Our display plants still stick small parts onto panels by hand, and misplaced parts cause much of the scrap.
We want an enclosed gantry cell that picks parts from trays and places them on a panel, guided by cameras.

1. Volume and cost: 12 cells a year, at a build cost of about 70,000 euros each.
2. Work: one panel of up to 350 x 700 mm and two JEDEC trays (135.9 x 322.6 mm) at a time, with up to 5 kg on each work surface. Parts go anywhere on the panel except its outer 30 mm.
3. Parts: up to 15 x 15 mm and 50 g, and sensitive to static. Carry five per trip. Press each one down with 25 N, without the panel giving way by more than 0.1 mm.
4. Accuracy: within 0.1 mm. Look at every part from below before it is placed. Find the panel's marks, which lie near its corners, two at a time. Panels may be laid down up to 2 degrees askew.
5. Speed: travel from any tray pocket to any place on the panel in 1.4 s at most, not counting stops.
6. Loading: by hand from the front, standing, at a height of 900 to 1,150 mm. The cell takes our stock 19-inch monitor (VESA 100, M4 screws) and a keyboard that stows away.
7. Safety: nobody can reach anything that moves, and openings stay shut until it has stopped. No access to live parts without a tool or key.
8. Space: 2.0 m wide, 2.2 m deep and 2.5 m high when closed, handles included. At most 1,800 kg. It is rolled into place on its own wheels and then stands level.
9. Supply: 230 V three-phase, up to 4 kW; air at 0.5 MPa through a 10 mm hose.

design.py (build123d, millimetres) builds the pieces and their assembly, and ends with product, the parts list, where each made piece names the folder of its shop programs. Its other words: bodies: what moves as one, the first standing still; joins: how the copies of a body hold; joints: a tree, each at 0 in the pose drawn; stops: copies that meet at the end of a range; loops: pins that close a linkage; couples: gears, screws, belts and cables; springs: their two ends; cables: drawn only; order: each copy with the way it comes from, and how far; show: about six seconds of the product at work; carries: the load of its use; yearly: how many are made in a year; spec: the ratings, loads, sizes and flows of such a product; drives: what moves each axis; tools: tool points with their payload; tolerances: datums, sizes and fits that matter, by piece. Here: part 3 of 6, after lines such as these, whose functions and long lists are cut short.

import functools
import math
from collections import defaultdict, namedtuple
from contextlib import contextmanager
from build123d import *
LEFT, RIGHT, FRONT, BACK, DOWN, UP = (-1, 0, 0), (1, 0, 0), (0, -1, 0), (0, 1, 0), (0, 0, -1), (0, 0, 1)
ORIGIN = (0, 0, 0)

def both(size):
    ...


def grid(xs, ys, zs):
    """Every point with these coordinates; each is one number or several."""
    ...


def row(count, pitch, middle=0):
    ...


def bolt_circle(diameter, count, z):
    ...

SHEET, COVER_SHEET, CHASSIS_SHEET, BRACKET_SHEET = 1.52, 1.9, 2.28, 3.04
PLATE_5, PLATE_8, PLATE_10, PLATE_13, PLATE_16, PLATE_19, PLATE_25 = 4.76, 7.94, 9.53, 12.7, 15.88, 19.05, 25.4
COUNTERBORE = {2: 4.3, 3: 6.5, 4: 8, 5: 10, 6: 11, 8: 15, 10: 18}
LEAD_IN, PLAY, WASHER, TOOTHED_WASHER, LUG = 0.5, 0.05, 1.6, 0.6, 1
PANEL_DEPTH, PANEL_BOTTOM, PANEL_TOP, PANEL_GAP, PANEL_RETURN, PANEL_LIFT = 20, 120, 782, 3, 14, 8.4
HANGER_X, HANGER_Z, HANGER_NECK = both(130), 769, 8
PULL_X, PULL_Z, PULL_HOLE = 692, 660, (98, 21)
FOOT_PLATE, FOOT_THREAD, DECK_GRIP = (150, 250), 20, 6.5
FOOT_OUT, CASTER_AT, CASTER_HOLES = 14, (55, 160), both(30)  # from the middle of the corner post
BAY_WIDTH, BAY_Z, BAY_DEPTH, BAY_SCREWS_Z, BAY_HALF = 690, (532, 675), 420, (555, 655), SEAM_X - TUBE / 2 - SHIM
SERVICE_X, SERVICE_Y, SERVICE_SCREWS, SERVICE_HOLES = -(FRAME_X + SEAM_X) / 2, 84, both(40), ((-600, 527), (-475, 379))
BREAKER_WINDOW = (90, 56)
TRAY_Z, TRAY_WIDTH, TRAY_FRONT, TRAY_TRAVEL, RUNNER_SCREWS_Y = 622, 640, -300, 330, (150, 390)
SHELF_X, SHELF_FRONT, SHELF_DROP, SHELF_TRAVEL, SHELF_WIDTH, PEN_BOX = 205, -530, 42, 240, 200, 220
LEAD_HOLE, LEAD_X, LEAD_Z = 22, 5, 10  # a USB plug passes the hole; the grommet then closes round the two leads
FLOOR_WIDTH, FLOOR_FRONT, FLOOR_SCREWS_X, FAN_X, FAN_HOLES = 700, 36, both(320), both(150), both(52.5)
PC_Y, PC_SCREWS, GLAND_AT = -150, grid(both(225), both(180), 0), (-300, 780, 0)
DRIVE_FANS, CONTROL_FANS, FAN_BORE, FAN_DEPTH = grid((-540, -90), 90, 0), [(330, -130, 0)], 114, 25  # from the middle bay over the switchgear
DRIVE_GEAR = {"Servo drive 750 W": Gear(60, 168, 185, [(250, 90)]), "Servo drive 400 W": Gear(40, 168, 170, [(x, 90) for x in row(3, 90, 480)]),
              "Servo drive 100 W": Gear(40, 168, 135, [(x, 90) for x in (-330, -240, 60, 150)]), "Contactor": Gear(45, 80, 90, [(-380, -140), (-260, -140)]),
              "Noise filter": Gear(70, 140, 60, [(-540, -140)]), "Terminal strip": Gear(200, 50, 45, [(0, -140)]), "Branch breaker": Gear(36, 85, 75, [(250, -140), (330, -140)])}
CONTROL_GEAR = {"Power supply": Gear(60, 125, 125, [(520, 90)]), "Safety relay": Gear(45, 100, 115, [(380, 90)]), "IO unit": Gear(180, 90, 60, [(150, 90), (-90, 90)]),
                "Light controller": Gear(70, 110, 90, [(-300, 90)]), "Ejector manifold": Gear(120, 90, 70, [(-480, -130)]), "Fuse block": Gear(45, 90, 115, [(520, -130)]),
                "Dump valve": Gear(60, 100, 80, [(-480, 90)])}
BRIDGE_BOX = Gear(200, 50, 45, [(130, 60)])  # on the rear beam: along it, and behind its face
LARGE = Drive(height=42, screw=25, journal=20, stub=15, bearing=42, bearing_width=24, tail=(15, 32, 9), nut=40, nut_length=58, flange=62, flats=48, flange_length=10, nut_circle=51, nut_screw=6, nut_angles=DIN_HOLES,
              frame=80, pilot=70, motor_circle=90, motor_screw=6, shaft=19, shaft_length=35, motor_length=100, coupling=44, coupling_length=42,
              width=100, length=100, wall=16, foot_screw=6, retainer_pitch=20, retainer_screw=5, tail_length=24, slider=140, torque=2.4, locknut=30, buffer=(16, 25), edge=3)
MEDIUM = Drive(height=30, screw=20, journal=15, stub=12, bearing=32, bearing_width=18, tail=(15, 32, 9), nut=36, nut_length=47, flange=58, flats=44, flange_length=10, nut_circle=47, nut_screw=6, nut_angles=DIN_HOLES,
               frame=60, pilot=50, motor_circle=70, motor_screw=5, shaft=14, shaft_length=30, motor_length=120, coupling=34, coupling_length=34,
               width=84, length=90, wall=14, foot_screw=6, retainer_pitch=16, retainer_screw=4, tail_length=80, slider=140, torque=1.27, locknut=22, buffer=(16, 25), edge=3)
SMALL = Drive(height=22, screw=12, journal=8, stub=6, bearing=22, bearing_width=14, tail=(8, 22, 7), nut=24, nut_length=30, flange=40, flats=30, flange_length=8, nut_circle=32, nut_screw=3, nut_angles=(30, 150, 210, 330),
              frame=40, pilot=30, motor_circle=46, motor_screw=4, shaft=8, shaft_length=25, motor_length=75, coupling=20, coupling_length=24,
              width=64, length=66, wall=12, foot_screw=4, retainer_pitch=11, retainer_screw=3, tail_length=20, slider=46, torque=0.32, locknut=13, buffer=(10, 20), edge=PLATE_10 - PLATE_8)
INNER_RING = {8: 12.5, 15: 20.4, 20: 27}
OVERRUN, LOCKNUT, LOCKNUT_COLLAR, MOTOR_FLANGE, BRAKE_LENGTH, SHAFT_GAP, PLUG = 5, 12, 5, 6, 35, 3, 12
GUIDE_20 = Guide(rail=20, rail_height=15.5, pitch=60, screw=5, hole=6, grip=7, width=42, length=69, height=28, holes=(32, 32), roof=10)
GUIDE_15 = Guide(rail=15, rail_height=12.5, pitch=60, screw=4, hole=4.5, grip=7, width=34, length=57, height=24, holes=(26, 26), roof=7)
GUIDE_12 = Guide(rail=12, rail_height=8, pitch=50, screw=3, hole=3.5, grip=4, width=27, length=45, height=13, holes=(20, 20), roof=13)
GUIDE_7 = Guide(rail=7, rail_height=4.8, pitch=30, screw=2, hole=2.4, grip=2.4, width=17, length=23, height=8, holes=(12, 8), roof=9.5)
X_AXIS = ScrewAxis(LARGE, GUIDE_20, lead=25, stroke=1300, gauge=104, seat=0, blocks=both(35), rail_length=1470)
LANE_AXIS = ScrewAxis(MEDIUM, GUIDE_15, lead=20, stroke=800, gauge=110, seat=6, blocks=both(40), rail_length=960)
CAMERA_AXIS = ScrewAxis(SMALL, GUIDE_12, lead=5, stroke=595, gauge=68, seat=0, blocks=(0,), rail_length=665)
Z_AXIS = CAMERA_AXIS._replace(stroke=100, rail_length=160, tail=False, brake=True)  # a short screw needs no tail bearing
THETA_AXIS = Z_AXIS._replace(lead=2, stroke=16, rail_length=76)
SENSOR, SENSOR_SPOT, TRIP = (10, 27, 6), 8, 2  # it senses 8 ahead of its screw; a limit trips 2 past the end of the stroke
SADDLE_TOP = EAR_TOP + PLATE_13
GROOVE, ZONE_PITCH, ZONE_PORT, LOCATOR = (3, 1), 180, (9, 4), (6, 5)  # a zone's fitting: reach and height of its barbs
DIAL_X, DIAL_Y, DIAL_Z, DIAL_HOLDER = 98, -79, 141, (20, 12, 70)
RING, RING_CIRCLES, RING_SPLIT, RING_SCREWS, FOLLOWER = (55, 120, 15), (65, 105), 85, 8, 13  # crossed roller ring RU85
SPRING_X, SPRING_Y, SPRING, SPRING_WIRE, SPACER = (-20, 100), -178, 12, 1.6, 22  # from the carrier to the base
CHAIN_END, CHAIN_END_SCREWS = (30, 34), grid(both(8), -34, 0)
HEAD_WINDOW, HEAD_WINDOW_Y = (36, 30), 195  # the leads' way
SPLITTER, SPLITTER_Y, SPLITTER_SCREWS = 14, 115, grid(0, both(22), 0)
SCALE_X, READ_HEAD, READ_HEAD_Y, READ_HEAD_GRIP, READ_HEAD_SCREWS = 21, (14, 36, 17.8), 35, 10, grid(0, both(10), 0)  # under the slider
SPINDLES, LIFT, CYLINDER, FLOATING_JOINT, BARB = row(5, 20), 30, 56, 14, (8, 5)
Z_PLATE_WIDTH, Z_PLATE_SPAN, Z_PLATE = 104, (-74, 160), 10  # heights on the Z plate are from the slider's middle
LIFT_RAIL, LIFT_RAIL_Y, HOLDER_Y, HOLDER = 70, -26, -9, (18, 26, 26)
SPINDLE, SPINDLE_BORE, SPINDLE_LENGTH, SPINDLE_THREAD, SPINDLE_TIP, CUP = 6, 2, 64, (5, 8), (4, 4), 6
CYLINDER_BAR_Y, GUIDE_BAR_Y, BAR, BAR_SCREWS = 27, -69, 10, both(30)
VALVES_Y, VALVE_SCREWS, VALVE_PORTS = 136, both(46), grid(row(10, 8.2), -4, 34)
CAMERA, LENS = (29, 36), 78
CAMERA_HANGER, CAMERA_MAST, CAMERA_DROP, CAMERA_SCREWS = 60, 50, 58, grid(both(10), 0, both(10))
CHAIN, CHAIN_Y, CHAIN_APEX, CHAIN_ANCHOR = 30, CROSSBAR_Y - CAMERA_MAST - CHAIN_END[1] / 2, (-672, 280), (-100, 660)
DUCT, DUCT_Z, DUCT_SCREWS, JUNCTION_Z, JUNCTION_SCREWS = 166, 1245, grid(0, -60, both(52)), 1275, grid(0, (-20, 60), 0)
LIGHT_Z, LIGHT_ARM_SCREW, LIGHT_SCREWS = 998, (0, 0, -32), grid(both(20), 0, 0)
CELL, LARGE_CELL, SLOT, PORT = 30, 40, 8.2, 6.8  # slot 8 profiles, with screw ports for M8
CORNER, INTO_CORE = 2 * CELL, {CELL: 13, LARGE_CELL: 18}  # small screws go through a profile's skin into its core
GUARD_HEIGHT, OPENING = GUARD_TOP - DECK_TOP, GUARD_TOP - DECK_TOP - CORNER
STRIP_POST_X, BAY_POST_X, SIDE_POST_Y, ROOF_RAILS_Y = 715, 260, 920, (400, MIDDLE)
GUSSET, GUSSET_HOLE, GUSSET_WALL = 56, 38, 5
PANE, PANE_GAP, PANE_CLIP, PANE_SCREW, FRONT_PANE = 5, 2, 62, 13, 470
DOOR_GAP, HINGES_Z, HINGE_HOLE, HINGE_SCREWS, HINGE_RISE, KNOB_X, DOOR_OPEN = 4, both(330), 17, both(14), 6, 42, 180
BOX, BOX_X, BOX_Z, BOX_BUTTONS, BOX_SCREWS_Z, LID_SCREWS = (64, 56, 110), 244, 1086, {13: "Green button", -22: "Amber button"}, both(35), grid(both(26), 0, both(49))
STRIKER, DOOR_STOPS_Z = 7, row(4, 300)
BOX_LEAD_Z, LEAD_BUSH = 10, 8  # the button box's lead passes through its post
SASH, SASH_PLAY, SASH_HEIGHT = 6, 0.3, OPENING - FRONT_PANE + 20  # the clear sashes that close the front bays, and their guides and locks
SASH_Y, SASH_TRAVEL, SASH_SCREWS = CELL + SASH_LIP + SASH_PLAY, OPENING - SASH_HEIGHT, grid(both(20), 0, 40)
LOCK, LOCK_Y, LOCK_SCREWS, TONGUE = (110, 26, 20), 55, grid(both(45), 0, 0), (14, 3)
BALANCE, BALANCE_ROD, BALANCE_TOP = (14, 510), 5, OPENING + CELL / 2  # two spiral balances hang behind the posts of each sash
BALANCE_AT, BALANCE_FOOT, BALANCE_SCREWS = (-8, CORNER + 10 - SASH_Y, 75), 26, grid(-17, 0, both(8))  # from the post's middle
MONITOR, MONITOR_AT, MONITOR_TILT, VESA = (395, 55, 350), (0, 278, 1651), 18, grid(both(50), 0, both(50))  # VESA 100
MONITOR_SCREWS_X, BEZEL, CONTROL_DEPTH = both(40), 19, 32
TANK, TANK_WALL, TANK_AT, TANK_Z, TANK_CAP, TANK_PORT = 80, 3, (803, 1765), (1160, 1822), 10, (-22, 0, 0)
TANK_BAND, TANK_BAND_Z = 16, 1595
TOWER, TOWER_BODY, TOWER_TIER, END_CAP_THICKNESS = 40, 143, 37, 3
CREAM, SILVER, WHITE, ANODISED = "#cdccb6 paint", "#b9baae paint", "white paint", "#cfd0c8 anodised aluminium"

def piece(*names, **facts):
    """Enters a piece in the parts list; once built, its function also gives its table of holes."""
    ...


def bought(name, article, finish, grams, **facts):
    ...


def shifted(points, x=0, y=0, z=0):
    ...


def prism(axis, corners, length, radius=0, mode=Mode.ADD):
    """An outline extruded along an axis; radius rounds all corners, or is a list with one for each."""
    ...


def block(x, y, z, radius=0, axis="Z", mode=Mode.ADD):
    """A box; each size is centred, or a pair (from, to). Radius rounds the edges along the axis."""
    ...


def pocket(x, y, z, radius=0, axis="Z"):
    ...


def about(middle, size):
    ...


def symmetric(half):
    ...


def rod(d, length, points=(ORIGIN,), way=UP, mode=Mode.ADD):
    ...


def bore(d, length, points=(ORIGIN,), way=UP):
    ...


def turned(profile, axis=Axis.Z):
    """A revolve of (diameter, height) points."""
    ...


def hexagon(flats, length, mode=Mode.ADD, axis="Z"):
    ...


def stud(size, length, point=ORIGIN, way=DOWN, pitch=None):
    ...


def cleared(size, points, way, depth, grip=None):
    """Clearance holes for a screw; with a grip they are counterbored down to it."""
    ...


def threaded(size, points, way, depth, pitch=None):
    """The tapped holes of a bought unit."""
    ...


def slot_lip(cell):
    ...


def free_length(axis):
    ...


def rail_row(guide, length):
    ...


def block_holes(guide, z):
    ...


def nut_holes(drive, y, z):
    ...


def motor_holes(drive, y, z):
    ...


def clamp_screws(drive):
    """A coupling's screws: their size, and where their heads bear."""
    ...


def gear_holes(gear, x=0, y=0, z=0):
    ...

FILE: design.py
@bought("Post grommet", "long rubber grommet for an 8 mm hole", "grey rubber", 2, material="rubber EPDM")
def make_post_grommet():
    with BuildPart() as part:
        turned([(4.5, 1.5), (LEAD_BUSH + 4, 1.5), (LEAD_BUSH + 4, 0), (LEAD_BUSH + 0.4, 0), (LEAD_BUSH + 0.4, -CELL), (4.5, -CELL)])
    return part.part


@bought("Head grommet", "oblong rubber grommet 36 x 30", "black rubber", 5, material="rubber EPDM")
def make_head_grommet():
    with BuildPart() as part:
        width, height = HEAD_WINDOW
        block(width + 8, height + 8, (0, 2), 12)
        block(width + 0.6, height + 0.6, (-PLATE_13, 0), 8.3)
        pocket(width - 3, height - 3, (-PLATE_13, 2), 6.5)
    return part.part


@bought("Lead grommet", "slit rubber grommet for a 22 mm hole and two 3 mm leads", "black rubber", 4, material="rubber EPDM")
def make_lead_grommet():
    with BuildPart() as part:
        turned([(0, 3), (LEAD_HOLE + 10, 3), (LEAD_HOLE + 10, 0), (LEAD_HOLE + 0.6, 0), (LEAD_HOLE + 0.6, -SHEET), (0, -SHEET)])
        bore(3.2, (-SHEET, 3), grid(both(LEAD_X), 0, 0))
    return part.part


@bought("Toothed washer", "toothed lock washer DIN 6798 A 5.3", "zinc steel", 0.3)
def make_toothed_washer():
    with BuildPart() as part:
        rod(10, TOOTHED_WASHER)
        bore(5.3, TOOTHED_WASHER)
    return part.part


@bought("Blanking plug", "blanking plug M5 with sealing ring", "nickel", 2)
def make_blanking_plug():
    with BuildPart() as part:
        hexagon(8, (0, 4))
        stud(5, 5)
    return part.part


@bought("Earth lug", "ring terminal M5 for 4 mm2", "tin", 2, material="copper")
def make_earth_lug():
    with BuildPart() as part:
        block((-5, 16), 10, (0, LUG), 4)
        block((9, 18), 6, (0, 6), 2, "X")
        bore(5.3, LUG)
    return part.part


@bought("Air fitting", "push-in fitting M5 for 6 mm tube", "nickel", 4)
def make_air_fitting():
    with BuildPart() as part:
        hexagon(10, (0, 14))
        stud(5, 5)
        bore(2.5, (-5, 14))
    return part.part


def zone_fitting(barbs):
    """Its orifice lets an uncovered zone leak 2 l/min only, so that the others keep their vacuum."""
    height = ZONE_PORT[1]
    hexagon(8, (0, height + 3))
    stud(5, 5)
    rod(3, barbs, [(0, 0, height)], BACK)
    bore(0.5, (-5, height))
    bore(1.8, barbs, [(0, 0, height)], BACK)


@bought("Zone tee", "tee barb M5 for 4 mm tube, with 0.5 mm orifice", "nickel", 3)
def make_zone_tee():
    with BuildPart() as part:
        zone_fitting(both(ZONE_PORT[0]))
    return part.part

@bought("Zone elbow", "elbow barb M5 for 4 mm tube, with 0.5 mm orifice", "nickel", 3)
def make_zone_elbow():
    with BuildPart() as part:
        zone_fitting((-1, ZONE_PORT[0]))
    return part.part


@bought("Locating pin", "tapered locating pin 6 x 5 with M4 stud", "stainless steel", 2)
def make_locating_pin():
    with BuildPart() as part:
        d, height = LOCATOR
        turned([(0, 0), (d, 0), (d, height - 2), (d - 1.5, height), (0, height)])
        hexagon(2.5, (height - 3, height), Mode.SUBTRACT)
        stud(4, 8)
    return part.part


# ======== Bought: cabinet


@bought("Levelling foot", "levelling foot M20 x 90, pad 90 with rubber sole, 15 kN", "#a39c7c steel", 1100)
def make_levelling_foot():
    with BuildPart() as part:
        turned([(0, 0), (86, 0), (86, 8), (90, 8), (90, 28), (40, 40), (22, 42), (22, 62), (0, 62)])
        hexagon(30, (48, 66))
        stud(FOOT_THREAD, 80, (0, 0, 66), UP)
    return part.part


@bought("Caster", "heavy-duty swivel caster, cast nylon wheel 65 x 40, plate 80 x 80, 600 kg", "black plastic", 1100)
def make_caster():
    with BuildPart() as part:
        block(80, 80, (-5, 0), 6)
        rod(56, 16, way=DOWN)
        prism("X", [(-24, -16), (24, -16), (4, -70), (-22, -70)], 50)
        rod(65, both(20), [(0, -12, -56)], RIGHT)
        cleared(8, grid(CASTER_HOLES, CASTER_HOLES, 0), DOWN, 5)
    return part.part


@bought("Hanger stud", "shoulder screw M6, shoulder 8 x 2.2", "zinc steel", 5)
def make_hanger_stud():
    with BuildPart() as part:
        turned([(0, 0), (HANGER_NECK, 0), (HANGER_NECK, 2.2), (12, 2.2), (12, 6), (0, 6)])
        hexagon(4, (3, 6), Mode.SUBTRACT)
        stud(6, 8)
    return part.part


@bought("Panel magnet", "pot magnet 20 mm with M6 stud, 60 N", "zinc steel", 40)
def make_panel_magnet():
    with BuildPart() as part:
        rod(20, PANEL_DEPTH - SHEET)
        stud(6, 8)
    return part.part


@bought("Pull", "snap-in recessed pull 106 x 28", "#e9dcb4 plastic", 12, material="ABS")
def make_pull():
    with BuildPart() as part:
        width, height = PULL_HOLE
        block(width + 8, (-2, 0), height + 7, 2, "Y")
        prism("X", [(v, u) for u, v in symmetric([(height / 2 - 0.2, 0), (height / 2 - 0.2, SHEET + 0.1), (height / 2 + 0.4, SHEET + 0.1), (height / 2 - 1, 16)])], width - 2)
        pocket(width - 6, (-2, 14), height - 5, 2, "Y")
    return part.part


def service_tabs():
    block(24, 2 * SERVICE_SCREWS[1] + 14, (0, 3), 3)
    cleared(4, grid(0, SERVICE_SCREWS, 0), UP, 3)


@bought("Air inlet", "recessed air inlet with 10 mm coupling and shut-off valve", CREAM, 350)
def make_air_inlet():
    with BuildPart() as part:
        service_tabs()
        block(66, 60, (0, SERVICE_Y - 3))
        pocket(62, 56, (20, SERVICE_Y))
        rod(18, (20, 48), [(8, 8, 0)])
        bore(10, (24, 48), [(8, 8, 0)])
    return part.part


@bought("Regulator", "filter regulator G1/4 with gauge and 24 V pressure sensor, 0.05 to 0.85 MPa", "#d8d8d2 paint", 450)
def make_regulator():
    with BuildPart() as part:
        service_tabs()
        block(50, 56, (0, 52), 4)
        rod(34, (-100, 64), [(0, 0, 34)], BACK)
        rod(44, (52, 76))
        bore(38, (74, 76))
        bore(11, (3, 60), grid(0, SERVICE_SCREWS, 0))
    return part.part


@bought("Main breaker", "lockable circuit breaker, 3 poles, 230 V 16 A, with earth leakage trip, terminal covers and panel collar", "#8d8d80 plastic", 600)
def make_main_breaker():
    with BuildPart() as part:
        service_tabs()
        block(76, 64, (0, 58), 2)
        block(BREAKER_WINDOW[0] + 6, BREAKER_WINDOW[1] + 6, (55, SERVICE_Y - 3), 2)  # the collar ends 1.5 behind the panel
        pocket(*BREAKER_WINDOW, (58, SERVICE_Y))
        block(50, 40, (58, 64), 2)
        block(14, (-2, 14), (64, 78), 2)
    return part.part


@bought("Fan", "fan 120 x 25 with filter and guard, 24 V 4 W", "black plastic", 190)
def make_fan():
    with BuildPart() as part:
        block(120, 120, (0, FAN_DEPTH), 6)
        bore(FAN_BORE, FAN_DEPTH)
        rod(44, FAN_DEPTH)
        with Locations((0, 0, 12)), PolarLocations(39, 7):
            Box(38, 24, 1.5, rotation=(35, 0, 0))
        cleared(4, grid(FAN_HOLES, FAN_HOLES, 0), UP, FAN_DEPTH)
    return part.part


@bought("Computer", "industrial PC with motion and image cards, 230 V 350 W", "dark grey paint", 17000)
def make_computer():
    with BuildPart() as part:
        block(430, 450, (0, 177), 4)
        block(470, 400, (0, 3), 4)
        cleared(4, PC_SCREWS, UP, 3)
    return part.part


@bought("Mains gland", "cable gland M20 x 1.5 for cords of 6 to 12 mm", "grey plastic", 12)
def make_mains_gland():
    with BuildPart() as part:
        hexagon(24, (0, 22))
        stud(20, 10, pitch=1.5)
        bore(12, (-10, 22))
    return part.part


@bought("Gland nut", "gland locknut M20 x 1.5", "grey plastic", 2)
def make_gland_nut():
    with BuildPart() as part:
        hexagon(26, (0, 6))
        threaded(20, [ORIGIN], UP, 6, 1.5)
    return part.part


def switchgear(gear):
    """A case with mounting tabs and a raised face"""
    block(gear.width, gear.height, (0, gear.depth - 10), 2)
    block(gear.width - 10, gear.height - 12, (0, gear.depth), 2)
    block(24, gear.height + 26, (0, 3), 3)
    cleared(4, gear_holes(gear), UP, 3)


@bought("Servo drive 750 W", "AC servo amplifier 230 V 750 W, 4.8 A, 14 A peak, with safe torque off and 5 V scale input", "#3c4046 plastic", 1700)
def make_servo_drive_750_w():
    with BuildPart() as part:
        switchgear(DRIVE_GEAR["Servo drive 750 W"])
    return part.part


@bought("Servo drive 400 W", "AC servo amplifier 230 V 400 W, 2.8 A, 8.5 A peak, with safe torque off", "#3c4046 plastic", 1100)
def make_servo_drive_400_w():
    with BuildPart() as part:
        switchgear(DRIVE_GEAR["Servo drive 400 W"])
    return part.part


@bought("Servo drive 100 W", "AC servo amplifier 230 V 100 W, 1.1 A, 3.3 A peak, with safe torque off and brake output", "#3c4046 plastic", 800)
def make_servo_drive_100_w():
    with BuildPart() as part:
        switchgear(DRIVE_GEAR["Servo drive 100 W"])
    return part.part


@bought("Contactor", "contactor, 3 poles 230 V 25 A, coil 24 V, mirror contact", "grey plastic", 500)
def make_contactor():
    with BuildPart() as part:
        switchgear(DRIVE_GEAR["Contactor"])
    return part.part


@bought("Noise filter", "mains filter, 3 phases, 250 V 20 A", "zinc steel", 1200)
def make_noise_filter():
    with BuildPart() as part:
        switchgear(DRIVE_GEAR["Noise filter"])
    return part.part


@bought("Terminal strip", "terminal strip, 32 ways with earth bar, 500 V 24 A", "black plastic", 450)
def make_terminal_strip():
    with BuildPart() as part:
        switchgear(DRIVE_GEAR["Terminal strip"])
        bore(6, 4, grid(row(16, 11.5), both(11), DRIVE_GEAR["Terminal strip"].depth), DOWN)
    return part.part


@bought("Branch breaker", "circuit breaker, 2 poles, 230 V 6 A", "grey plastic", 220)
def make_branch_breaker():
    with BuildPart() as part:
        switchgear(DRIVE_GEAR["Branch breaker"])
    return part.part


@bought("Fuse block", "electronic fuse block 24 V, five ways of 4 A", "grey plastic", 170)
def make_fuse_block():
    with BuildPart() as part:
        switchgear(CONTROL_GEAR["Fuse block"])
    return part.part


@bought("Bridge box", "junction box with five plug-through sockets and two 6 mm tube unions", "black plastic", 450)
def make_bridge_box():
    with BuildPart() as part:
        switchgear(BRIDGE_BOX)
        for x in row(8, 23):
            pocket(about(x, 16), about(-BRIDGE_BOX.height / 2, 6), (12, 30), 1, "Y")
    return part.part


@bought("Power supply", "enclosed power supply 230 V to 24 V 10 A", "zinc steel", 1000)
def make_power_supply():
    with BuildPart() as part:
        switchgear(CONTROL_GEAR["Power supply"])
    return part.part


@bought("Safety relay", "two-channel safety controller 24 V with manual reset and six timed safe outputs", "yellow plastic", 350)
def make_safety_relay():
    with BuildPart() as part:
        switchgear(CONTROL_GEAR["Safety relay"])
    return part.part


@bought("IO unit", "fieldbus unit 24 V, 32 inputs and 32 outputs", "grey plastic", 400)
def make_io_unit():
    with BuildPart() as part:
        switchgear(CONTROL_GEAR["IO unit"])
    return part.part


@bought("Light controller", "strobe controller 24 V, four channels", "black paint", 500)
def make_light_controller():
    with BuildPart() as part:
        switchgear(CONTROL_GEAR["Light controller"])
    return part.part


@bought("Ejector manifold", "manifold of four vacuum ejectors with 24 V valves and vacuum sensors", "#d8d8d2 plastic", 900)
def make_ejector_manifold():
    with BuildPart() as part:
        switchgear(CONTROL_GEAR["Ejector manifold"])
    return part.part


@bought("Dump valve", "monitored safety exhaust valve G1/4, 24 V 2 W", "#d8d8d2 paint", 600)
def make_dump_valve():
    with BuildPart() as part:
        switchgear(CONTROL_GEAR["Dump valve"])
    return part.part


DRAWER = "keyboard drawer with telescopic runners, pen box and mouse shelf"


@bought("Drawer runner", DRAWER, "black paint", 450)
def make_drawer_runner():
    with BuildPart() as part:
        reach = BAY_HALF - SHEET - TRAY_WIDTH / 2
        block((12.2, 24), (10, 108 + TRAY_TRAVEL), 34)
        rod(16, (24, reach), grid(0, RUNNER_SCREWS_Y, 0), RIGHT)
        pocket((12, 18.2), (20, 100 + TRAY_TRAVEL), 12.2)
        threaded(5, grid(reach, RUNNER_SCREWS_Y, 0), LEFT, 12)
    return part.part


@bought("Drawer tray", DRAWER, "#e8e7e2 plastic", 2600)
def make_drawer_tray():
    with BuildPart() as part:
        half = TRAY_WIDTH / 2
        with BuildSketch() as plan:
            with BuildLine():
                Polyline((-half, TRAY_FRONT), (-half, 70), (half, 70), (half, TRAY_FRONT))
                ThreePointArc((half, TRAY_FRONT), (0, TRAY_FRONT - 28), (-half, TRAY_FRONT))
            make_face()
            fillet(plan.vertices(), 24)
        extrude(amount=-26)
        fillet(part.edges().group_by(Axis.Z)[-1], 9)
        pocket(TRAY_WIDTH - 40, (-215, 50), (-6, 0), 10)
        pocket(PEN_BOX + 1, (TRAY_FRONT - 30, -224), (-10, 0))
        for side in both(1):
            block((side * (half - 2), side * (half + 12)), (-190, 100), (-22, -2))
            block((side * half, side * (half + 18)), (20, 100), about(-12, 12))
            edge = SHELF_X + side * SHELF_WIDTH / 2
            block((edge + side * 0.2, edge + side * 10), (TRAY_FRONT + 14, 10), (-SHELF_DROP - 14, -24))
            pocket((edge, edge + side * 6.2), (SHELF_FRONT + 250, SHELF_FRONT + 290 + SHELF_TRAVEL), about(-SHELF_DROP - 6, 6.2))
    return part.part


@bought("Pen box lid", DRAWER, "#4a4648 plastic", 80)
def make_pen_box_lid():
    with BuildPart() as part:
        prism("X", [(TRAY_FRONT - 24, -10), (-225, -10), (-225, 4), (TRAY_FRONT + 10, 4), (TRAY_FRONT - 24, -4)], PEN_BOX, [0, 0, 3, 60, 2])
    return part.part


@bought("Mouse shelf", DRAWER, "#e8e7e2 plastic", 350)
def make_mouse_shelf():
    with BuildPart() as part:
        block(SHELF_WIDTH, (0, 300), (-12, 0), 8)
        block(110, (-12, 10), (-12, -5), 6)
        block(SHELF_WIDTH + 12, (250, 290), about(-6, 6))
        pocket(SHELF_WIDTH - 14, (7, 240), (-2, 0), 6)
    return part.part


@bought("Keyboard", "USB keyboard, 104 keys, 5 V", "#efeee9 plastic", 750)
def make_keyboard():
    with BuildPart() as part:
        prism("X", [(-85, 0), (85, 0), (85, 28), (-85, 14)], 470, 4)
        keys = grid(row(15, 19, -78), row(5, 19, -22), 0) + grid(row(13, 22, -78), 48, 0) + grid(row(3, 19, 103), (-60, -3, 16, 48), 0) + grid(row(4, 19, 182), row(5, 19, -22), 0)
        with Locations(Location((0, 0, 23), (math.degrees(math.atan(14 / 170)), 0, 0))), Locations(*keys):
            Box(15, 15, 9)
    return part.part


@bought("Mouse", "USB mouse 5 V", "#a9a8b6 plastic", 110)
def make_mouse():
    with BuildPart() as part:
        for z, y, width, length in ((0, 0, 42, 80), (16, 0, 44, 82), (34, 6, 36, 66), (47, 12, 20, 38), (51, 14, 6, 12)):
            with BuildSketch(Plane((0, y, z))):
                Ellipse(width, length)
        loft()
    return part.part


# ======== Bought: motors, screws, bearings and guides

def plug_places(drive, extra=0):
    """The keyed power and encoder sockets on a motor's side."""
    return grid(drive.frame / 2 + PLUG, (drive.motor_length + extra - 42, drive.motor_length + extra - 14), 0)


def stator(drive, extra=0):
    length = drive.motor_length + extra
    block(drive.frame, (0, length - 26), drive.frame, 3, "Y")
    block(drive.frame - 2, (0, length), drive.frame - 2, 3, "Y")
    rod(drive.pilot - 0.02, 2.5, way=FRONT)
    for x, _, z in motor_holes(drive, 0, 0):
        pocket((x - math.copysign(drive.motor_screw + 1, x), 2 * x), (MOTOR_FLANGE, length), (z - math.copysign(drive.motor_screw + 1, z), 2 * z), 3, "Y")
    for x, y, _ in plug_places(drive, extra):
        block((0, x), about(y, 16), 16, 2, "X")
    cleared(drive.motor_screw, motor_holes(drive, 0, 0), BACK, MOTOR_FLANGE)
    bore(drive.shaft + 2 * PLAY, (-3, drive.motor_length - 9), way=BACK)
    bore(drive.frame / 2 + 1, (10 - PLAY, drive.motor_length - 30 + PLAY), way=BACK)


def rotor(drive):
    rod(drive.shaft, (-drive.shaft_length, drive.motor_length - 10), way=BACK)
    rod(drive.frame / 2, (10, drive.motor_length - 30), way=BACK)


def coupling(drive):
    half, d = drive.coupling_length / 2, drive.coupling
    turned([(drive.stub, -half), (d, -half), (d, -2), (d - 4, -2), (d - 4, 2), (d, 2), (d, half), (drive.shaft, half), (drive.shaft, 0), (drive.stub, 0)], Axis.Y)
    size, heads = clamp_screws(drive)
    for side in both(1):
        pocket((0, d), (side * 2, side * half), 1)
    bore(COUNTERBORE[size], d, heads)
    cleared(size, heads, DOWN, heads[0][2])
    threaded(size, [(x, y, -0.5) for x, y, _ in heads], DOWN, d / 3)


def locknut(drive):
    """A deep socket reaches its hexagon through the motor's bore, before the coupling goes in."""
    rod(INNER_RING[drive.journal], LOCKNUT, way=BACK)
    hexagon(drive.locknut, (LOCKNUT_COLLAR, LOCKNUT), axis="Y")
    threaded(drive.journal, [ORIGIN], BACK, LOCKNUT, 1)


def ring(inside, outside, width):
    rod(outside, width)
    bore(inside, width)


def ball_screw(axis):
    drive, length = axis.drive, free_length(axis)
    end = length + drive.tail[2] if axis.tail else length - 6
    if axis.tail:
        rod(drive.screw, length - 2, way=FRONT)
        rod(min(drive.screw, INNER_RING[drive.tail[0]]), length - 0.5, way=FRONT)
    rod(drive.tail[0] if axis.tail else drive.screw, end, way=FRONT)
    hexagon(round(drive.tail[0] / 2), (-end, 6 - end), Mode.SUBTRACT, "Y")  # a key holds it here against the locknut
    rod(drive.journal, drive.bearing_width - 2, way=BACK)
    stud(drive.journal, LOCKNUT + 3, (0, drive.bearing_width - 2, 0), BACK, 1)
    rod(drive.stub, drive.length - drive.shaft_length - SHAFT_GAP, way=BACK)


def ball_nut(drive):
    rod(drive.flange, drive.flange_length, way=FRONT)
    block(2 * drive.flange, 2 * drive.flange, drive.flats, mode=Mode.INTERSECT)
    rod(drive.nut - 0.03, drive.nut_length, way=BACK)
    bore(drive.screw + 2 * PLAY, (-drive.flange_length, drive.nut_length), way=BACK)
    cleared(drive.nut_screw, nut_holes(drive, 0, 0), FRONT, drive.flange_length)


def rail_section(guide, play=0):
    half, top = guide.rail / 2 + play, guide.rail_height
    return symmetric([(half, 0), (half, 0.5 * top), (half - guide.rail / 10, 0.65 * top), (half, 0.8 * top), (half, top + play)])


def rail(guide, length):
    prism("Y", rail_section(guide), length)
    holes = rail_row(guide, length)
    if guide.rail < GUIDE_15.rail:  # the miniature rails are screwed down by every second hole
        holes = row(2 * len(holes) - 1, guide.pitch / 2)
    bore(guide.hole, guide.rail_height, grid(0, holes, 0))
    bore(COUNTERBORE[guide.screw], (guide.grip, guide.rail_height), grid(0, holes, 0))


def guide_block(guide):
    block(guide.width, 0.72 * guide.length, (0.2 * guide.height, guide.height))
    block(guide.width - 1, guide.length, (0.2 * guide.height, guide.height - 0.6))
    prism("Y", rail_section(guide, PLAY), guide.length, mode=Mode.SUBTRACT)
    threaded(guide.screw, block_holes(guide, guide.height), DOWN, 1.6 * guide.screw)


LARGE_MOTOR = "AC servo motor 230 V 750 W, 2.4 N m, 3000 rpm, 80 frame, 17-bit encoder"
MEDIUM_MOTOR = "AC servo motor 230 V 400 W, 1.27 N m, 3000 rpm, 60 frame, 17-bit encoder"
SMALL_MOTOR = "AC servo motor 230 V 100 W, 0.32 N m, 3000 rpm, 40 frame, 17-bit encoder"
BRAKE_MOTOR = SMALL_MOTOR + ", spring-applied 24 V brake"


@bought("Large stator", LARGE_MOTOR, "black paint", 2000)
def make_large_stator():
    with BuildPart() as part:
        stator(LARGE)
    return part.part


@bought("Large rotor", LARGE_MOTOR, "steel", 600)
def make_large_rotor():
    with BuildPart() as part:
        rotor(LARGE)
    return part.part


@bought("Large coupling", f"disc coupling with slit clamp hubs, bores {LARGE.stub} and {LARGE.shaft}", "aluminium", 150)
def make_large_coupling():
    with BuildPart() as part:
        coupling(LARGE)
    return part.part


@bought("Large locknut", f"self-locking hexagon locknut M{LARGE.journal} x 1", "blackened steel", 45)
def make_large_locknut():
    with BuildPart() as part:
        locknut(LARGE)
    return part.part


@bought("Large inner ring", "sealed angular contact bearing pair 7004 DB, 20 x 42 x 24", "steel", 50)
def make_large_inner_ring():
    with BuildPart() as part:
        ring(LARGE.journal, INNER_RING[LARGE.journal], LARGE.bearing_width)
    return part.part


@bought("Large outer ring", "sealed angular contact bearing pair 7004 DB, 20 x 42 x 24", "steel", 90)
def make_large_outer_ring():
    with BuildPart() as part:
        ring(INNER_RING[LARGE.journal] + 2 * PLAY, LARGE.bearing, LARGE.bearing_width)
    return part.part


@bought("Medium stator", MEDIUM_MOTOR, "black paint", 1000)
def make_medium_stator():
    with BuildPart() as part:
        stator(MEDIUM)
    return part.part


@bought("Medium rotor", MEDIUM_MOTOR, "steel", 300)
def make_medium_rotor():
    with BuildPart() as part:
        rotor(MEDIUM)
    return part.part


@bought("Medium coupling", f"disc coupling with slit clamp hubs, bores {MEDIUM.stub} and {MEDIUM.shaft}", "aluminium", 70)
def make_medium_coupling():
    with BuildPart() as part:
        coupling(MEDIUM)
    return part.part


@bought("Medium locknut", f"self-locking hexagon locknut M{MEDIUM.journal} x 1", "blackened steel", 25)
def make_medium_locknut():
    with BuildPart() as part:
        locknut(MEDIUM)
    return part.part


@bought("Medium inner ring", "sealed angular contact bearing pair 7002 DB, 15 x 32 x 18", "steel", 22)
def make_medium_inner_ring():
    with BuildPart() as part:
        ring(MEDIUM.journal, INNER_RING[MEDIUM.journal], MEDIUM.bearing_width)
    return part.part


@bought("Medium outer ring", "sealed angular contact bearing pair 7002 DB, 15 x 32 x 18", "steel", 40)
def make_medium_outer_ring():
    with BuildPart() as part:
        ring(INNER_RING[MEDIUM.journal] + 2 * PLAY, MEDIUM.bearing, MEDIUM.bearing_width)
    return part.part


@bought("Small stator", SMALL_MOTOR, "#55575a paint", 400)
def make_small_stator():
    with BuildPart() as part:
        stator(SMALL)
    return part.part


@bought("Small rotor", SMALL_MOTOR, "steel", 100)
def make_small_rotor():
    with BuildPart() as part:
        rotor(SMALL)
    return part.part


@bought("Small coupling", f"disc coupling with slit clamp hubs, bores {SMALL.stub} and {SMALL.shaft}", "aluminium", 18)
def make_small_coupling():
    with BuildPart() as part:
        coupling(SMALL)
    return part.part


@bought("Small locknut", f"self-locking hexagon locknut M{SMALL.journal} x 1", "blackened steel", 9)
def make_small_locknut():
    with BuildPart() as part:
        locknut(SMALL)
    return part.part


@bought("Small inner ring", "sealed angular contact bearing pair 708 DB, 8 x 22 x 14", "steel", 8)
def make_small_inner_ring():
    with BuildPart() as part:
        ring(SMALL.journal, INNER_RING[SMALL.journal], SMALL.bearing_width)
    return part.part


@bought("Small outer ring", "sealed angular contact bearing pair 708 DB, 8 x 22 x 14", "steel", 16)
def make_small_outer_ring():
    with BuildPart() as part:
        ring(INNER_RING[SMALL.journal] + 2 * PLAY, SMALL.bearing, SMALL.bearing_width)
    return part.part


@bought("Brake stator", BRAKE_MOTOR, "black paint", 600)
def make_brake_stator():
    with BuildPart() as part:
        stator(SMALL, BRAKE_LENGTH)
    return part.part


@bought("Brake rotor", BRAKE_MOTOR, "steel", 110)
def make_brake_rotor():
    with BuildPart() as part:
        rotor(SMALL)
    return part.part


@piece("Tail inner ring", bought="BEARING 6002")
def make_tail_inner_ring():
    with BuildPart() as part:
        ring(MEDIUM.tail[0], INNER_RING[MEDIUM.tail[0]], MEDIUM.tail[2])
    return part.part


@piece("Tail outer ring", bought="BEARING 6002")
def make_tail_outer_ring():
    with BuildPart() as part:
        ring(INNER_RING[MEDIUM.tail[0]] + 2 * PLAY, *MEDIUM.tail[1:])
    return part.part


@piece("Small tail inner ring", bought="BEARING 608")
def make_small_tail_inner_ring():
    with BuildPart() as part:
        ring(SMALL.tail[0], INNER_RING[SMALL.tail[0]], SMALL.tail[2])
    return part.part


@piece("Small tail outer ring", bought="BEARING 608")
def make_small_tail_outer_ring():
    with BuildPart() as part:
        ring(INNER_RING[SMALL.tail[0]] + 2 * PLAY, *SMALL.tail[1:])
    return part.part


@bought("X ball screw", "ground ball screw 25 x 25 with flanged nut", "steel", 5750)
def make_x_ball_screw():
    with BuildPart() as part:
        ball_screw(X_AXIS)
    return part.part


@bought("X ball nut", "ground ball screw 25 x 25 with flanged nut", "steel", 600)
def make_x_ball_nut():
    with BuildPart() as part:
        ball_nut(LARGE)
    return part.part


@bought("Lane ball screw", "ground ball screw 20 x 20 with flanged nut", "steel", 2450)
def make_lane_ball_screw():
    with BuildPart() as part:
        ball_screw(LANE_AXIS)
    return part.part


@bought("Lane ball nut", "ground ball screw 20 x 20 with flanged nut", "steel", 380)
def make_lane_ball_nut():
    with BuildPart() as part:
        ball_nut(MEDIUM)
    return part.part


@bought("Z ball screw", "ground ball screw 12 x 5 with flanged nut", "steel", 190)
def make_z_ball_screw():
    with BuildPart() as part:
        ball_screw(Z_AXIS)
    return part.part


@bought("Small ball nut", "ground ball screw 12 x 5 with flanged nut", "steel", 120)
def make_small_ball_nut():
    with BuildPart() as part:
        ball_nut(SMALL)
    return part.part


@bought("Camera ball screw", "ground ball screw 12 x 5 with flanged nut", "steel", 610)
def make_camera_ball_screw():
    with BuildPart() as part:
        ball_screw(CAMERA_AXIS)
    return part.part


@bought("Theta ball screw", "ground ball screw 12 x 2 with flanged nut", "steel", 100)
def make_theta_ball_screw():
    with BuildPart() as part:
        ball_screw(THETA_AXIS)
    return part.part


@bought("Theta ball nut", "ground ball screw 12 x 2 with flanged nut", "steel", 120)
def make_theta_ball_nut():
    with BuildPart() as part:
        ball_nut(SMALL)
    return part.part


@bought("X rail", "linear ball guide, size 20", "steel", 3050)
def make_x_rail():
    with BuildPart() as part:
        rail(GUIDE_20, X_AXIS.rail_length)
    return part.part


@bought("Lane rail", "linear ball guide, size 15", "steel", 1200)
def make_lane_rail():
    with BuildPart() as part:
        rail(GUIDE_15, LANE_AXIS.rail_length)
    return part.part


@bought("Z rail", "linear ball guide, size 12", "steel", 110)
def make_z_rail():
    with BuildPart() as part:
        rail(GUIDE_12, Z_AXIS.rail_length)
    return part.part


@bought("Camera rail", "linear ball guide, size 12", "steel", 430)
def make_camera_rail():
    with BuildPart() as part:
        rail(GUIDE_12, CAMERA_AXIS.rail_length)
    return part.part


@bought("Theta rail", "linear ball guide, size 12", "steel", 50)
def make_theta_rail():
    with BuildPart() as part:
        rail(GUIDE_12, THETA_AXIS.rail_length)
    return part.part


@bought("Lift rail", "linear ball guide, size 7", "steel", 15)
def make_lift_rail():
    with BuildPart() as part:
        rail(GUIDE_7, LIFT_RAIL)
    return part.part


@bought("Block 20", "linear ball guide, size 20", "steel", 240)
def make_block_20():
    with BuildPart() as part:
        guide_block(GUIDE_20)
    return part.part


@bought("Block 15", "linear ball guide, size 15", "steel", 150)
def make_block_15():
    with BuildPart() as part:
        guide_block(GUIDE_15)
    return part.part


@bought("Block 12", "linear ball guide, size 12", "steel", 54)
def make_block_12():
    with BuildPart() as part:
        guide_block(GUIDE_12)
    return part.part


@bought("Block 7", "linear ball guide, size 7", "steel", 10)
def make_block_7():
    with BuildPart() as part:
        guide_block(GUIDE_7)
    return part.part


@bought("Buffer", "urethane buffer 10 x 20 with M4 stud", "black rubber", 3)
def make_buffer():
    with BuildPart() as part:
        rod(*SMALL.buffer)
        stud(4, 4)
    return part.part


@bought("Large buffer", "urethane buffer 16 x 25, 90 Shore A, with M5 stud", "black rubber", 9)
def make_large_buffer():
    with BuildPart() as part:
        rod(*LARGE.buffer)
        stud(5, 6)
    return part.part


@bought("Stop pin", "steel stop pin M6 with urethane sleeve 12 x 22", "black rubber", 11)
def make_stop_pin():
    with BuildPart() as part:
        rod(12, 22)
        hexagon(4, (18, 22), Mode.SUBTRACT)
        stud(6, 9)
    return part.part


@bought("Sensor", "flat inductive proximity sensor 24 V, 3 mm range on steel", "black plastic", 5)
def make_sensor():
    with BuildPart() as part:
        block(*SENSOR[:2], (0, SENSOR[2]))
        cleared(3, [(0, 0, SENSOR[2])], DOWN, SENSOR[2], 3)
    return part.part


@bought("Scale tape", "self-adhesive gold tape scale, 20 um pitch", "gold", 20)
def make_scale_tape():
    with BuildPart() as part:
        block(12, X_AXIS.stroke + 40, (0, 0.4))
    return part.part


@bought("Read head", "optical read head for tape scale, 5 V", "black paint", 30)
def make_read_head():
    with BuildPart() as part:
        width, length, height = READ_HEAD
        block(width, length, (-height, 0))
        cleared(3, shifted(READ_HEAD_SCREWS, z=-height), UP, height, READ_HEAD_GRIP)
    return part.part


@bought("Theta inner ring", "sealed crossed roller bearing RU85, 55 x 120 x 15", "steel", 350)
def make_theta_inner_ring():
    with BuildPart() as part:
        ring(RING[0], RING_SPLIT, RING[2])
        threaded(5, bolt_circle(RING_CIRCLES[0], RING_SCREWS, RING[2]), DOWN, RING[2])
    return part.part


@bought("Theta outer ring", "sealed crossed roller bearing RU85, 55 x 120 x 15", "steel", 650)
def make_theta_outer_ring():
    with BuildPart() as part:
        ring(RING_SPLIT + 2 * PLAY, *RING[1:])
        cleared(5, bolt_circle(RING_CIRCLES[1], RING_SCREWS, RING[2]), DOWN, RING[2], 8)
    return part.part


@bought("Cam follower", "cam follower 13 mm with short M5 stud", "steel", 11)
def make_cam_follower():
    with BuildPart() as part:
        rod(8, 3)
        rod(FOLLOWER, (2.5, 11.5))
        hexagon(3, (8, 12), Mode.SUBTRACT)
        stud(5, 8)
    return part.part


@bought("Theta spring", "extension spring 1.6 x 12, free length 88, 1.45 N/mm, 20 N initial tension", "spring steel", 22, material="spring steel")
def make_theta_spring():
    with BuildPart() as part:
        length, eye = SPRING_X[1] - SPRING_X[0], (SPRING - SPRING_WIRE) / 2
        inset = eye - (SPRING_WIRE + HANGER_NECK) / 2 - 0.02
        with Locations((inset, 0), (length - inset, 0)):
            Torus(eye, SPRING_WIRE / 2)
        rod(SPRING, (7.5, length - 7.5), way=RIGHT)
        rod(SPRING_WIRE - 0.2, (inset + eye, length - inset - eye), way=RIGHT)
        bore(SPRING - 2 * SPRING_WIRE, (9, length - 9), way=RIGHT)
    return part.part


@bought("Dial gauge", "digital dial gauge, 12 mm travel, with tapped back", "#2b2d2b plastic", 140)
def make_dial_gauge():
    with BuildPart() as part:
        rod(56, 22, way=FRONT)
        pocket(38, (-22, -21), 15, 2, "Y")
        rod(8, (-42, 34), [(0, -10, 0)])
        rod(4, DIAL_Z - SADDLE_TOP - 0.02, [(0, -10, 0)], DOWN)
        threaded(5, [ORIGIN], FRONT, 10)
    return part.part


@bought("Lift cylinder", "air cylinder 10 x 30, spring return, nose M8 x 1", "stainless steel", 28)
def make_lift_cylinder():
    with BuildPart() as part:
        rod(12, CYLINDER)
        stud(8, 8, pitch=1)
        bore(4 + 2 * PLAY, (-8, 20))
        bore(10, (15 - PLAY, 21 + LIFT + PLAY))
        threaded(3, [(0, 0, CYLINDER)], DOWN, 5)
    return part.part


@bought("Lift rod", "air cylinder 10 x 30, spring return, nose M8 x 1", "steel", 8)
def make_lift_rod():
    with BuildPart() as part:
        shoulder = HOLDER_Y + HOLDER[1] / 2 + FLOATING_JOINT - CYLINDER_BAR_Y - BAR / 2 + 2
        rod(4, (shoulder, 15 + LIFT))
        rod(10 - 2 * PLAY, (15 + LIFT, 21 + LIFT))
        stud(4, 9, (0, 0, shoulder))
    return part.part


@bought("Floating joint", "floating joint M4 for cylinder rods, 0.5 mm of float each way", "blackened steel", 9)
def make_floating_joint():
    with BuildPart() as part:
        rod(12, FLOATING_JOINT - 5)
        hexagon(7, (0, FLOATING_JOINT))
        stud(4, 7)
        threaded(4, [(0, 0, FLOATING_JOINT)], DOWN, 9)
    return part.part


@bought("Suction cup", "conductive suction cup 10 mm", "black rubber", 1, material="rubber NBR")
def make_suction_cup():
    with BuildPart() as part:
        tip, length = SPINDLE_TIP
        neck = tip - 0.4  # stretched onto the spindle
        turned([(neck, length), (8, length), (8, -2), (10, -CUP), (8.6, -CUP), (SPINDLE_BORE, -2), (SPINDLE_BORE, 0), (neck, 0)])
    return part.part


@bought("Barb", "elbow barb M3 for 4 mm tube", "nickel", 2)
def make_barb():
    with BuildPart() as part:
        hexagon(6, (0, 8))
        stud(3, 3)
        rod(3, BARB[0], [(0, 0, BARB[1])], BACK)
        bore(1.5, (-3, 6))
        bore(1.4, BARB[0], [(0, 0, BARB[1])], BACK)
    return part.part


@bought("Head valves", "manifold of ten solenoid valves 24 V 0.6 W, five with ejector, release pulse and vacuum sensor", "#3a3b3d plastic", 320)
def make_head_valves():
    with BuildPart() as part:
        block(Z_PLATE_WIDTH, 48, (0, 10))
        for x, _, top in VALVE_PORTS:
            block(about(x, 7.6), 48, (0, top))
        threaded(3, VALVE_PORTS, DOWN, 5)
        cleared(3, grid(VALVE_SCREWS, 0, 0), UP, 10)
    return part.part


@bought("Camera", "industrial camera 29 x 29, C-mount, 24 V 3 W", "#4d4f52 paint", 70)
def make_camera():
    with BuildPart() as part:
        block(CAMERA[0], CAMERA[0], CAMERA[1], 1)
        threaded(25.4, [(0, 0, CAMERA[1] / 2)], DOWN, 5, 0.794)  # C-mount, 1-32 UN
        threaded(3, shifted(CAMERA_SCREWS, y=-CAMERA[0] / 2), BACK, 6)
    return part.part


@bought("Lens", "C-mount lens with coaxial light", "#8f918c paint", 130)
def make_lens():
    with BuildPart() as part:
        turned([(0, 0), (28, 0), (28, 14), (22, 16), (22, LENS - 26), (30, LENS - 24), (30, LENS), (25, LENS), (25, LENS - 3), (0, LENS - 3)])
        stud(25.4, 3.5, pitch=0.794)
    return part.part


@bought("Ring light", "LED ring light 50 mm, 24 V 3 W", "aluminium", 50)
def make_ring_light():
    with BuildPart() as part:
        ring(28, 50, 15)
        threaded(3, LIGHT_SCREWS, UP, 7)
    return part.part


@bought("Chain end", "end bracket with tie-wrap comb for a 30 mm cable chain", "#1e2022 plastic", 20)
def make_chain_end():
    with BuildPart() as part:
        length, size = CHAIN_END
        block(length, size, (0, size), 3, "X")
        block(length, (-42, 0), (0, 4))
        bore(CHAIN - 2, both(length / 2), [(0, 0, size / 2)], RIGHT)
        cleared(4, CHAIN_END_SCREWS, UP, 4)
    return part.part


@bought("Splitter", "signal splitter box, 2 ports", "black plastic", 30)
def make_splitter():
    with BuildPart() as part:
        block(24, 56, (0, SPLITTER), 3)
        cleared(3, shifted(SPLITTER_SCREWS, z=SPLITTER), DOWN, SPLITTER, 6)
    return part.part


@bought("Junction box", "sensor junction box, 4 ports, 24 V", "#7d7662 plastic", 150)
def make_junction_box():
    with BuildPart() as part:
        block((0, 16), (-42, 78), 46, 2, "X")
        cleared(4, shifted(JUNCTION_SCREWS, 16), LEFT, 16, 11)
    return part.part


# ======== Bought: guard and controls

def end_cap(size):
    block(size, size, (0, END_CAP_THICKNESS), 2)
    cleared(8, [ORIGIN], UP, END_CAP_THICKNESS)


@bought("Post cap", "die-cast end cap for profile 60 x 60", "dark grey paint", 60)
def make_post_cap():
    with BuildPart() as part:
        end_cap(CORNER)
    return part.part


@bought("Small post cap", "die-cast end cap for profile 40 x 40", "black paint", 26)
def make_small_post_cap():
    with BuildPart() as part:
        end_cap(LARGE_CELL)
    return part.part


@bought("Gusset", "die-cast corner bracket 56 x 56 x 28 for slot 8", "aluminium", 55)
def make_gusset():
    with BuildPart() as part:
        prism("Y", [(0, 0), (GUSSET, 0), (GUSSET, GUSSET_WALL), (GUSSET_WALL, GUSSET), (0, GUSSET)], CELL - 2)
        pocket((GUSSET_WALL, GUSSET), CELL - 8, (GUSSET_WALL, GUSSET))
        prism("Y", [(10, 10), (38, 10), (10, 38)], CELL, mode=Mode.SUBTRACT)
        cleared(6, [(GUSSET_HOLE, 0, 0)], UP, GUSSET_WALL)
        cleared(6, [(0, 0, GUSSET_HOLE)], RIGHT, GUSSET_WALL)
    return part.part


@bought("Pane clip", "twist-in panel clip for slot 8, with M5 nut", "#c4c5bd plastic", 8)
def make_pane_clip():
    with BuildPart() as part:
        block(CELL - 2 * PANE, 16, (0, PANE_SCREW + 6), 2)
        rod(SLOT - 0.2, slot_lip(CELL), way=DOWN)
        block(14, 7, (-slot_lip(CELL) - 2.5, -slot_lip(CELL)))
        threaded(5, [(CELL / 2 - PANE, 0, PANE_SCREW)], LEFT, CELL - 2 * PANE)
    return part.part


def hinge_leaf(side):
    block((side * 7, side * 28), (0, HINGE_RISE), 50)
    cleared(6, grid(side * HINGE_HOLE, 0, HINGE_SCREWS), BACK, HINGE_RISE, 2.5)


@bought("Fixed leaf", "door hinge 56 x 50", "black plastic", 25)
def make_fixed_leaf():
    with BuildPart() as part:
        hinge_leaf(1)
        for end in ((12.1, 25), (-25, -12.1)):
            rod(2 * HINGE_RISE - 1, end)
            block((0, 8), (0, HINGE_RISE - 1), end)
        rod(5, both(25))
    return part.part


@bought("Swinging leaf", "door hinge 56 x 50", "black plastic", 20)
def make_swinging_leaf():
    with BuildPart() as part:
        hinge_leaf(-1)
        rod(2 * HINGE_RISE - 1, both(12))
        block((-8, 0), (0, HINGE_RISE - 1), 24)
        bore(5 + 2 * PLAY, both(12))
    return part.part

@bought("Door switch", "twin coded safety switch with 500 N guard locking and 30 N holding magnets, 24 V", "yellow plastic", 180)
def make_door_switch():
    with BuildPart() as part:
        block(2 * KNOB_X + 30, (CELL, CELL + 20), 60)
        for x in both(KNOB_X):
            block(about(x, 30), (PANE + STRIKER, CELL), 60)
        cleared(6, grid(0, CELL + 20, both(18)), FRONT, 20, GUSSET_WALL)
    return part.part


@bought("Door striker", "coded striker for the safety switch", "zinc steel", 40)
def make_door_striker():
    with BuildPart() as part:
        block(26, (0, STRIKER), 50)
        threaded(6, [ORIGIN], BACK, STRIKER)
    return part.part


@bought("Door knob", "knob 25 mm with M6 stud", "black plastic", 15)
def make_door_knob():
    with BuildPart() as part:
        turned([(0, 0), (14, 0), (12, 12), (25, 18), (25, 24), (18, 28), (0, 28)])
        stud(6, PANE + STRIKER - 0.5)
    return part.part


@bought("Sash lock", "coded safety switch with spring-applied guard locking, 1000 N, 24 V 6 W", "#c03a34 plastic", 160)
def make_sash_lock():
    with BuildPart() as part:
        length, width, height = LOCK
        block(length, width, (0, height), 3)
        pocket(TONGUE[0] + 4, TONGUE[1] + 3, (3, height))
        cleared(4, shifted(LOCK_SCREWS, z=height), DOWN, height, 8)
    return part.part


@bought("Sash tongue", "coded tongue for the guard lock", "stainless steel", 60)
def make_sash_tongue():
    with BuildPart() as part:
        reach, z = LOCK_Y - SASH_Y - SASH, SASH_SCREWS[0][2]
        block(56, (0, 5), about(z, 20), 3, "Y")
        block(TONGUE[0], (0, reach), (z - 10, z - 7))
        block(TONGUE[0], about(reach, TONGUE[1]), (5, z - 7))
        threaded(4, SASH_SCREWS, BACK, 5)
    return part.part


@bought("Sash pull", "clear finger pull 90 x 20", "clear", 20, material="PC")
def make_sash_pull():
    with BuildPart() as part:
        z = SASH_SCREWS[0][2]
        prism("X", [(0, z - 8), (0, z + 14), (-20, z + 14), (-20, z + 9), (-5, z + 9), (-5, z - 8)], 90, [0, 0, 2, 2, 3, 2])
        cleared(4, SASH_SCREWS, FRONT, 5)
    return part.part


SASH_BALANCE = "spiral sash balance 14 x 510 with friction brake and foot, set between 8 and 20 N"


@bought("Balance tube", SASH_BALANCE, ANODISED, 130)
def make_balance_tube():
    with BuildPart() as part:
        (d, length), back = BALANCE, CORNER - SASH_Y - BALANCE_AT[1]
        rod(d, (OPENING - length, OPENING))
        block(d, (back, back + 4), (OPENING - 25, BALANCE_TOP + 10), 3, "Y")
        bore(BALANCE_ROD + 2 * PLAY, (OPENING - length, OPENING - 10))
        cleared(6, [(0, back, BALANCE_TOP)], BACK, 4)
    return part.part


@bought("Balance rod", SASH_BALANCE, "zinc steel", 35)
def make_balance_rod():
    with BuildPart() as part:
        rod(BALANCE_ROD, (BALANCE_AT[2] + BALANCE_FOOT / 2, OPENING - BALANCE[1] + 30))
    return part.part


@bought("Balance foot", SASH_BALANCE, "#c4c5bd plastic", 20)
def make_balance_foot():
    with BuildPart() as part:
        face = SASH - BALANCE_AT[1]
        prism("Z", [(-24, face), (-10, face), (-10, -8), (6, -8), (6, 6), (-24, 6)], BALANCE_FOOT, 2)
        threaded(4, shifted(BALANCE_SCREWS, y=face), BACK, 12)
    return part.part


@bought("Reservoir band", "band clamp 80 x 16", "stainless steel", 30)
def make_reservoir_band():
    with BuildPart() as part:
        block((0, TANK / 2 + 8), 14, (2, TANK_BAND - 2), 2)
        ring(TANK, TANK + 2, TANK_BAND)
    return part.part


@bought("Button box", "die-cast box 64 x 110 x 56", ANODISED, 190)
def make_button_box():
    with BuildPart() as part:
        width, depth, height = BOX
        block(width, (-depth, 0), height, 2, "Y")
        pocket(width - 6, (-depth, -3), height - 22, 3, "Y")
        threaded(3, shifted(LID_SCREWS, y=-depth), BACK, 10)
        cleared(4, grid(BAY_POST_X - BOX_X, 0, BOX_SCREWS_Z), FRONT, 3)
        bore(7, 12, [(BAY_POST_X - BOX_X, -10, -height / 2)])
    return part.part


def control_body(size):
    stud(size, 12, pitch=1)
    rod(size - 3, CONTROL_DEPTH, way=DOWN)


def square_button():
    block(24, 19, (0, 8), 1)
    block(21, 16, (0, 13), 2)
    control_body(16)


@bought("Green button", "lit push button 16 mm, green, 24 V", "#58b030 plastic", 10)
def make_green_button():
    with BuildPart() as part:
        square_button()
    return part.part


@bought("Amber button", "lit push button 16 mm, amber, 24 V", "#e08e14 plastic", 10)
def make_amber_button():
    with BuildPart() as part:
        square_button()
    return part.part


@bought("Red button", "lit push button 16 mm, red, 24 V", "#c43c50 plastic", 10)
def make_red_button():
    with BuildPart() as part:
        square_button()
    return part.part


@bought("Yellow button", "lit push button 16 mm, yellow, 24 V", "#ffd42a plastic", 10)
def make_yellow_button():
    with BuildPart() as part:
        square_button()
    return part.part


@bought("White button", "lit push button 16 mm, white, 24 V", "#d6d4c4 plastic", 10)
def make_white_button():
    with BuildPart() as part:
        square_button()
    return part.part


@bought("Blue button", "lit push button 16 mm, blue, 24 V", "#2462a8 plastic", 10)
def make_blue_button():
    with BuildPart() as part:
        square_button()
    return part.part


@bought("Pilot lamp", "pilot lamp 22 mm, red, 24 V 0.5 W", "#f0482c plastic", 20)
def make_pilot_lamp():
    with BuildPart() as part:
        turned([(0, 0), (30, 0), (30, 8), (26, 9), (26, 16), (18, 20), (0, 20)])
        control_body(22)
    return part.part


@bought("Stop button", "emergency stop switch 22 mm, 40 mm mushroom, two break contacts, 24 V", "#c8281e plastic", 60)
def make_stop_button():
    with BuildPart() as part:
        turned([(0, 0), (40, 0), (40, 2), (29, 2), (29, 14), (20, 14), (20, 26), (40, 26), (40, 34), (28, 39), (0, 40)])
        control_body(22)
    return part.part


@bought("Key switch", "key switch 22 mm with key, 24 V", "#1f4a40 plastic", 45)
def make_key_switch():
    with BuildPart() as part:
        turned([(0, 0), (30, 0), (30, 8), (20, 10), (20, 14), (0, 14)])
        block(2.5, 18, (14, 34), 4, "X")
        block(10, (-36, -6), (28, 30), 4)
        control_body(22)
    return part.part


@bought("Ring nut 16", "ring nut M16 x 1", "black plastic", 1)
def make_ring_nut_16():
    with BuildPart() as part:
        rod(21, 5)
        threaded(16, [ORIGIN], UP, 5, 1)
    return part.part


@bought("Ring nut 22", "ring nut M22 x 1", "black plastic", 2)
def make_ring_nut_22():
    with BuildPart() as part:
        rod(29, 6)
        threaded(22, [ORIGIN], UP, 6, 1)
    return part.part


@bought("Monitor", "19 inch LCD monitor, 24 V 30 W, VESA 100", "black plastic", 3200)
def make_monitor():
    with BuildPart() as part:
        width, depth, height = MONITOR
        block(width, (0, 30), height, 12, "Y")
        block(width - 110, (0, depth), height - 110, 20, "Y")
        pocket(width - 2 * BEZEL, (0, 5), height - 2 * BEZEL)
        block(50, (2, 22), (-height / 2 - 6, -height / 2 + 4), 4, "Y")
        threaded(4, shifted(VESA, y=depth), FRONT, 10)
    return part.part


@bought("Screen", "19 inch LCD monitor, 24 V 30 W, VESA 100", "#eeeef6 plastic", 900)
def make_screen():
    with BuildPart() as part:
        block(MONITOR[0] - 2 * BEZEL, (3, 5), MONITOR[2] - 2 * BEZEL)
    return part.part


SIGNAL_TOWER = "signal tower 40 mm, three LED tiers, 24 V 3 W"


@bought("Tower body", SIGNAL_TOWER, "#dcdcd0 plastic", 200)
def make_tower_body():
    with BuildPart() as part:
        block(CORNER, CORNER, (0, END_CAP_THICKNESS), 2)
        rod(TOWER, TOWER_BODY)
        for z in row(3, 7, 45):  # the buzzer's slits
            pocket(TOWER, (-TOWER, 2 - TOWER / 2), about(z, 2.5))
        stud(8, 14)
    return part.part


@bought("Green tier", SIGNAL_TOWER, "#cfd8c8 plastic", 35)
def make_green_tier():
    with BuildPart() as part:
        rod(TOWER, TOWER_TIER)
    return part.part


@bought("Amber tier", SIGNAL_TOWER, "#ee8a60 plastic", 35)
def make_amber_tier():
    with BuildPart() as part:
        rod(TOWER, TOWER_TIER)
    return part.part


@bought("Red tier", SIGNAL_TOWER, "#f0462e plastic", 40)
def make_red_tier():
    with BuildPart() as part:
        rod(TOWER, TOWER_TIER)
        fillet(part.edges().sort_by(Axis.Z)[-1], 4)
    return part.part


# ======== Assembly: each call places copies, gives them to a body and adds their step to the order

PLACES, BODIES = defaultdict(list), defaultdict(list, frame=[])
STEPS, JOINS, JOINTS, COUPLES, DRIVES, STOPS, LOOPS, TOOLS, CABLES = [[]], [], [], [], [], [], [], [], []
SOCKETS, SENSORS, EARTHS, STRAPS, SPRINGS, FLOWS = {}, {}, {}, [], [], []
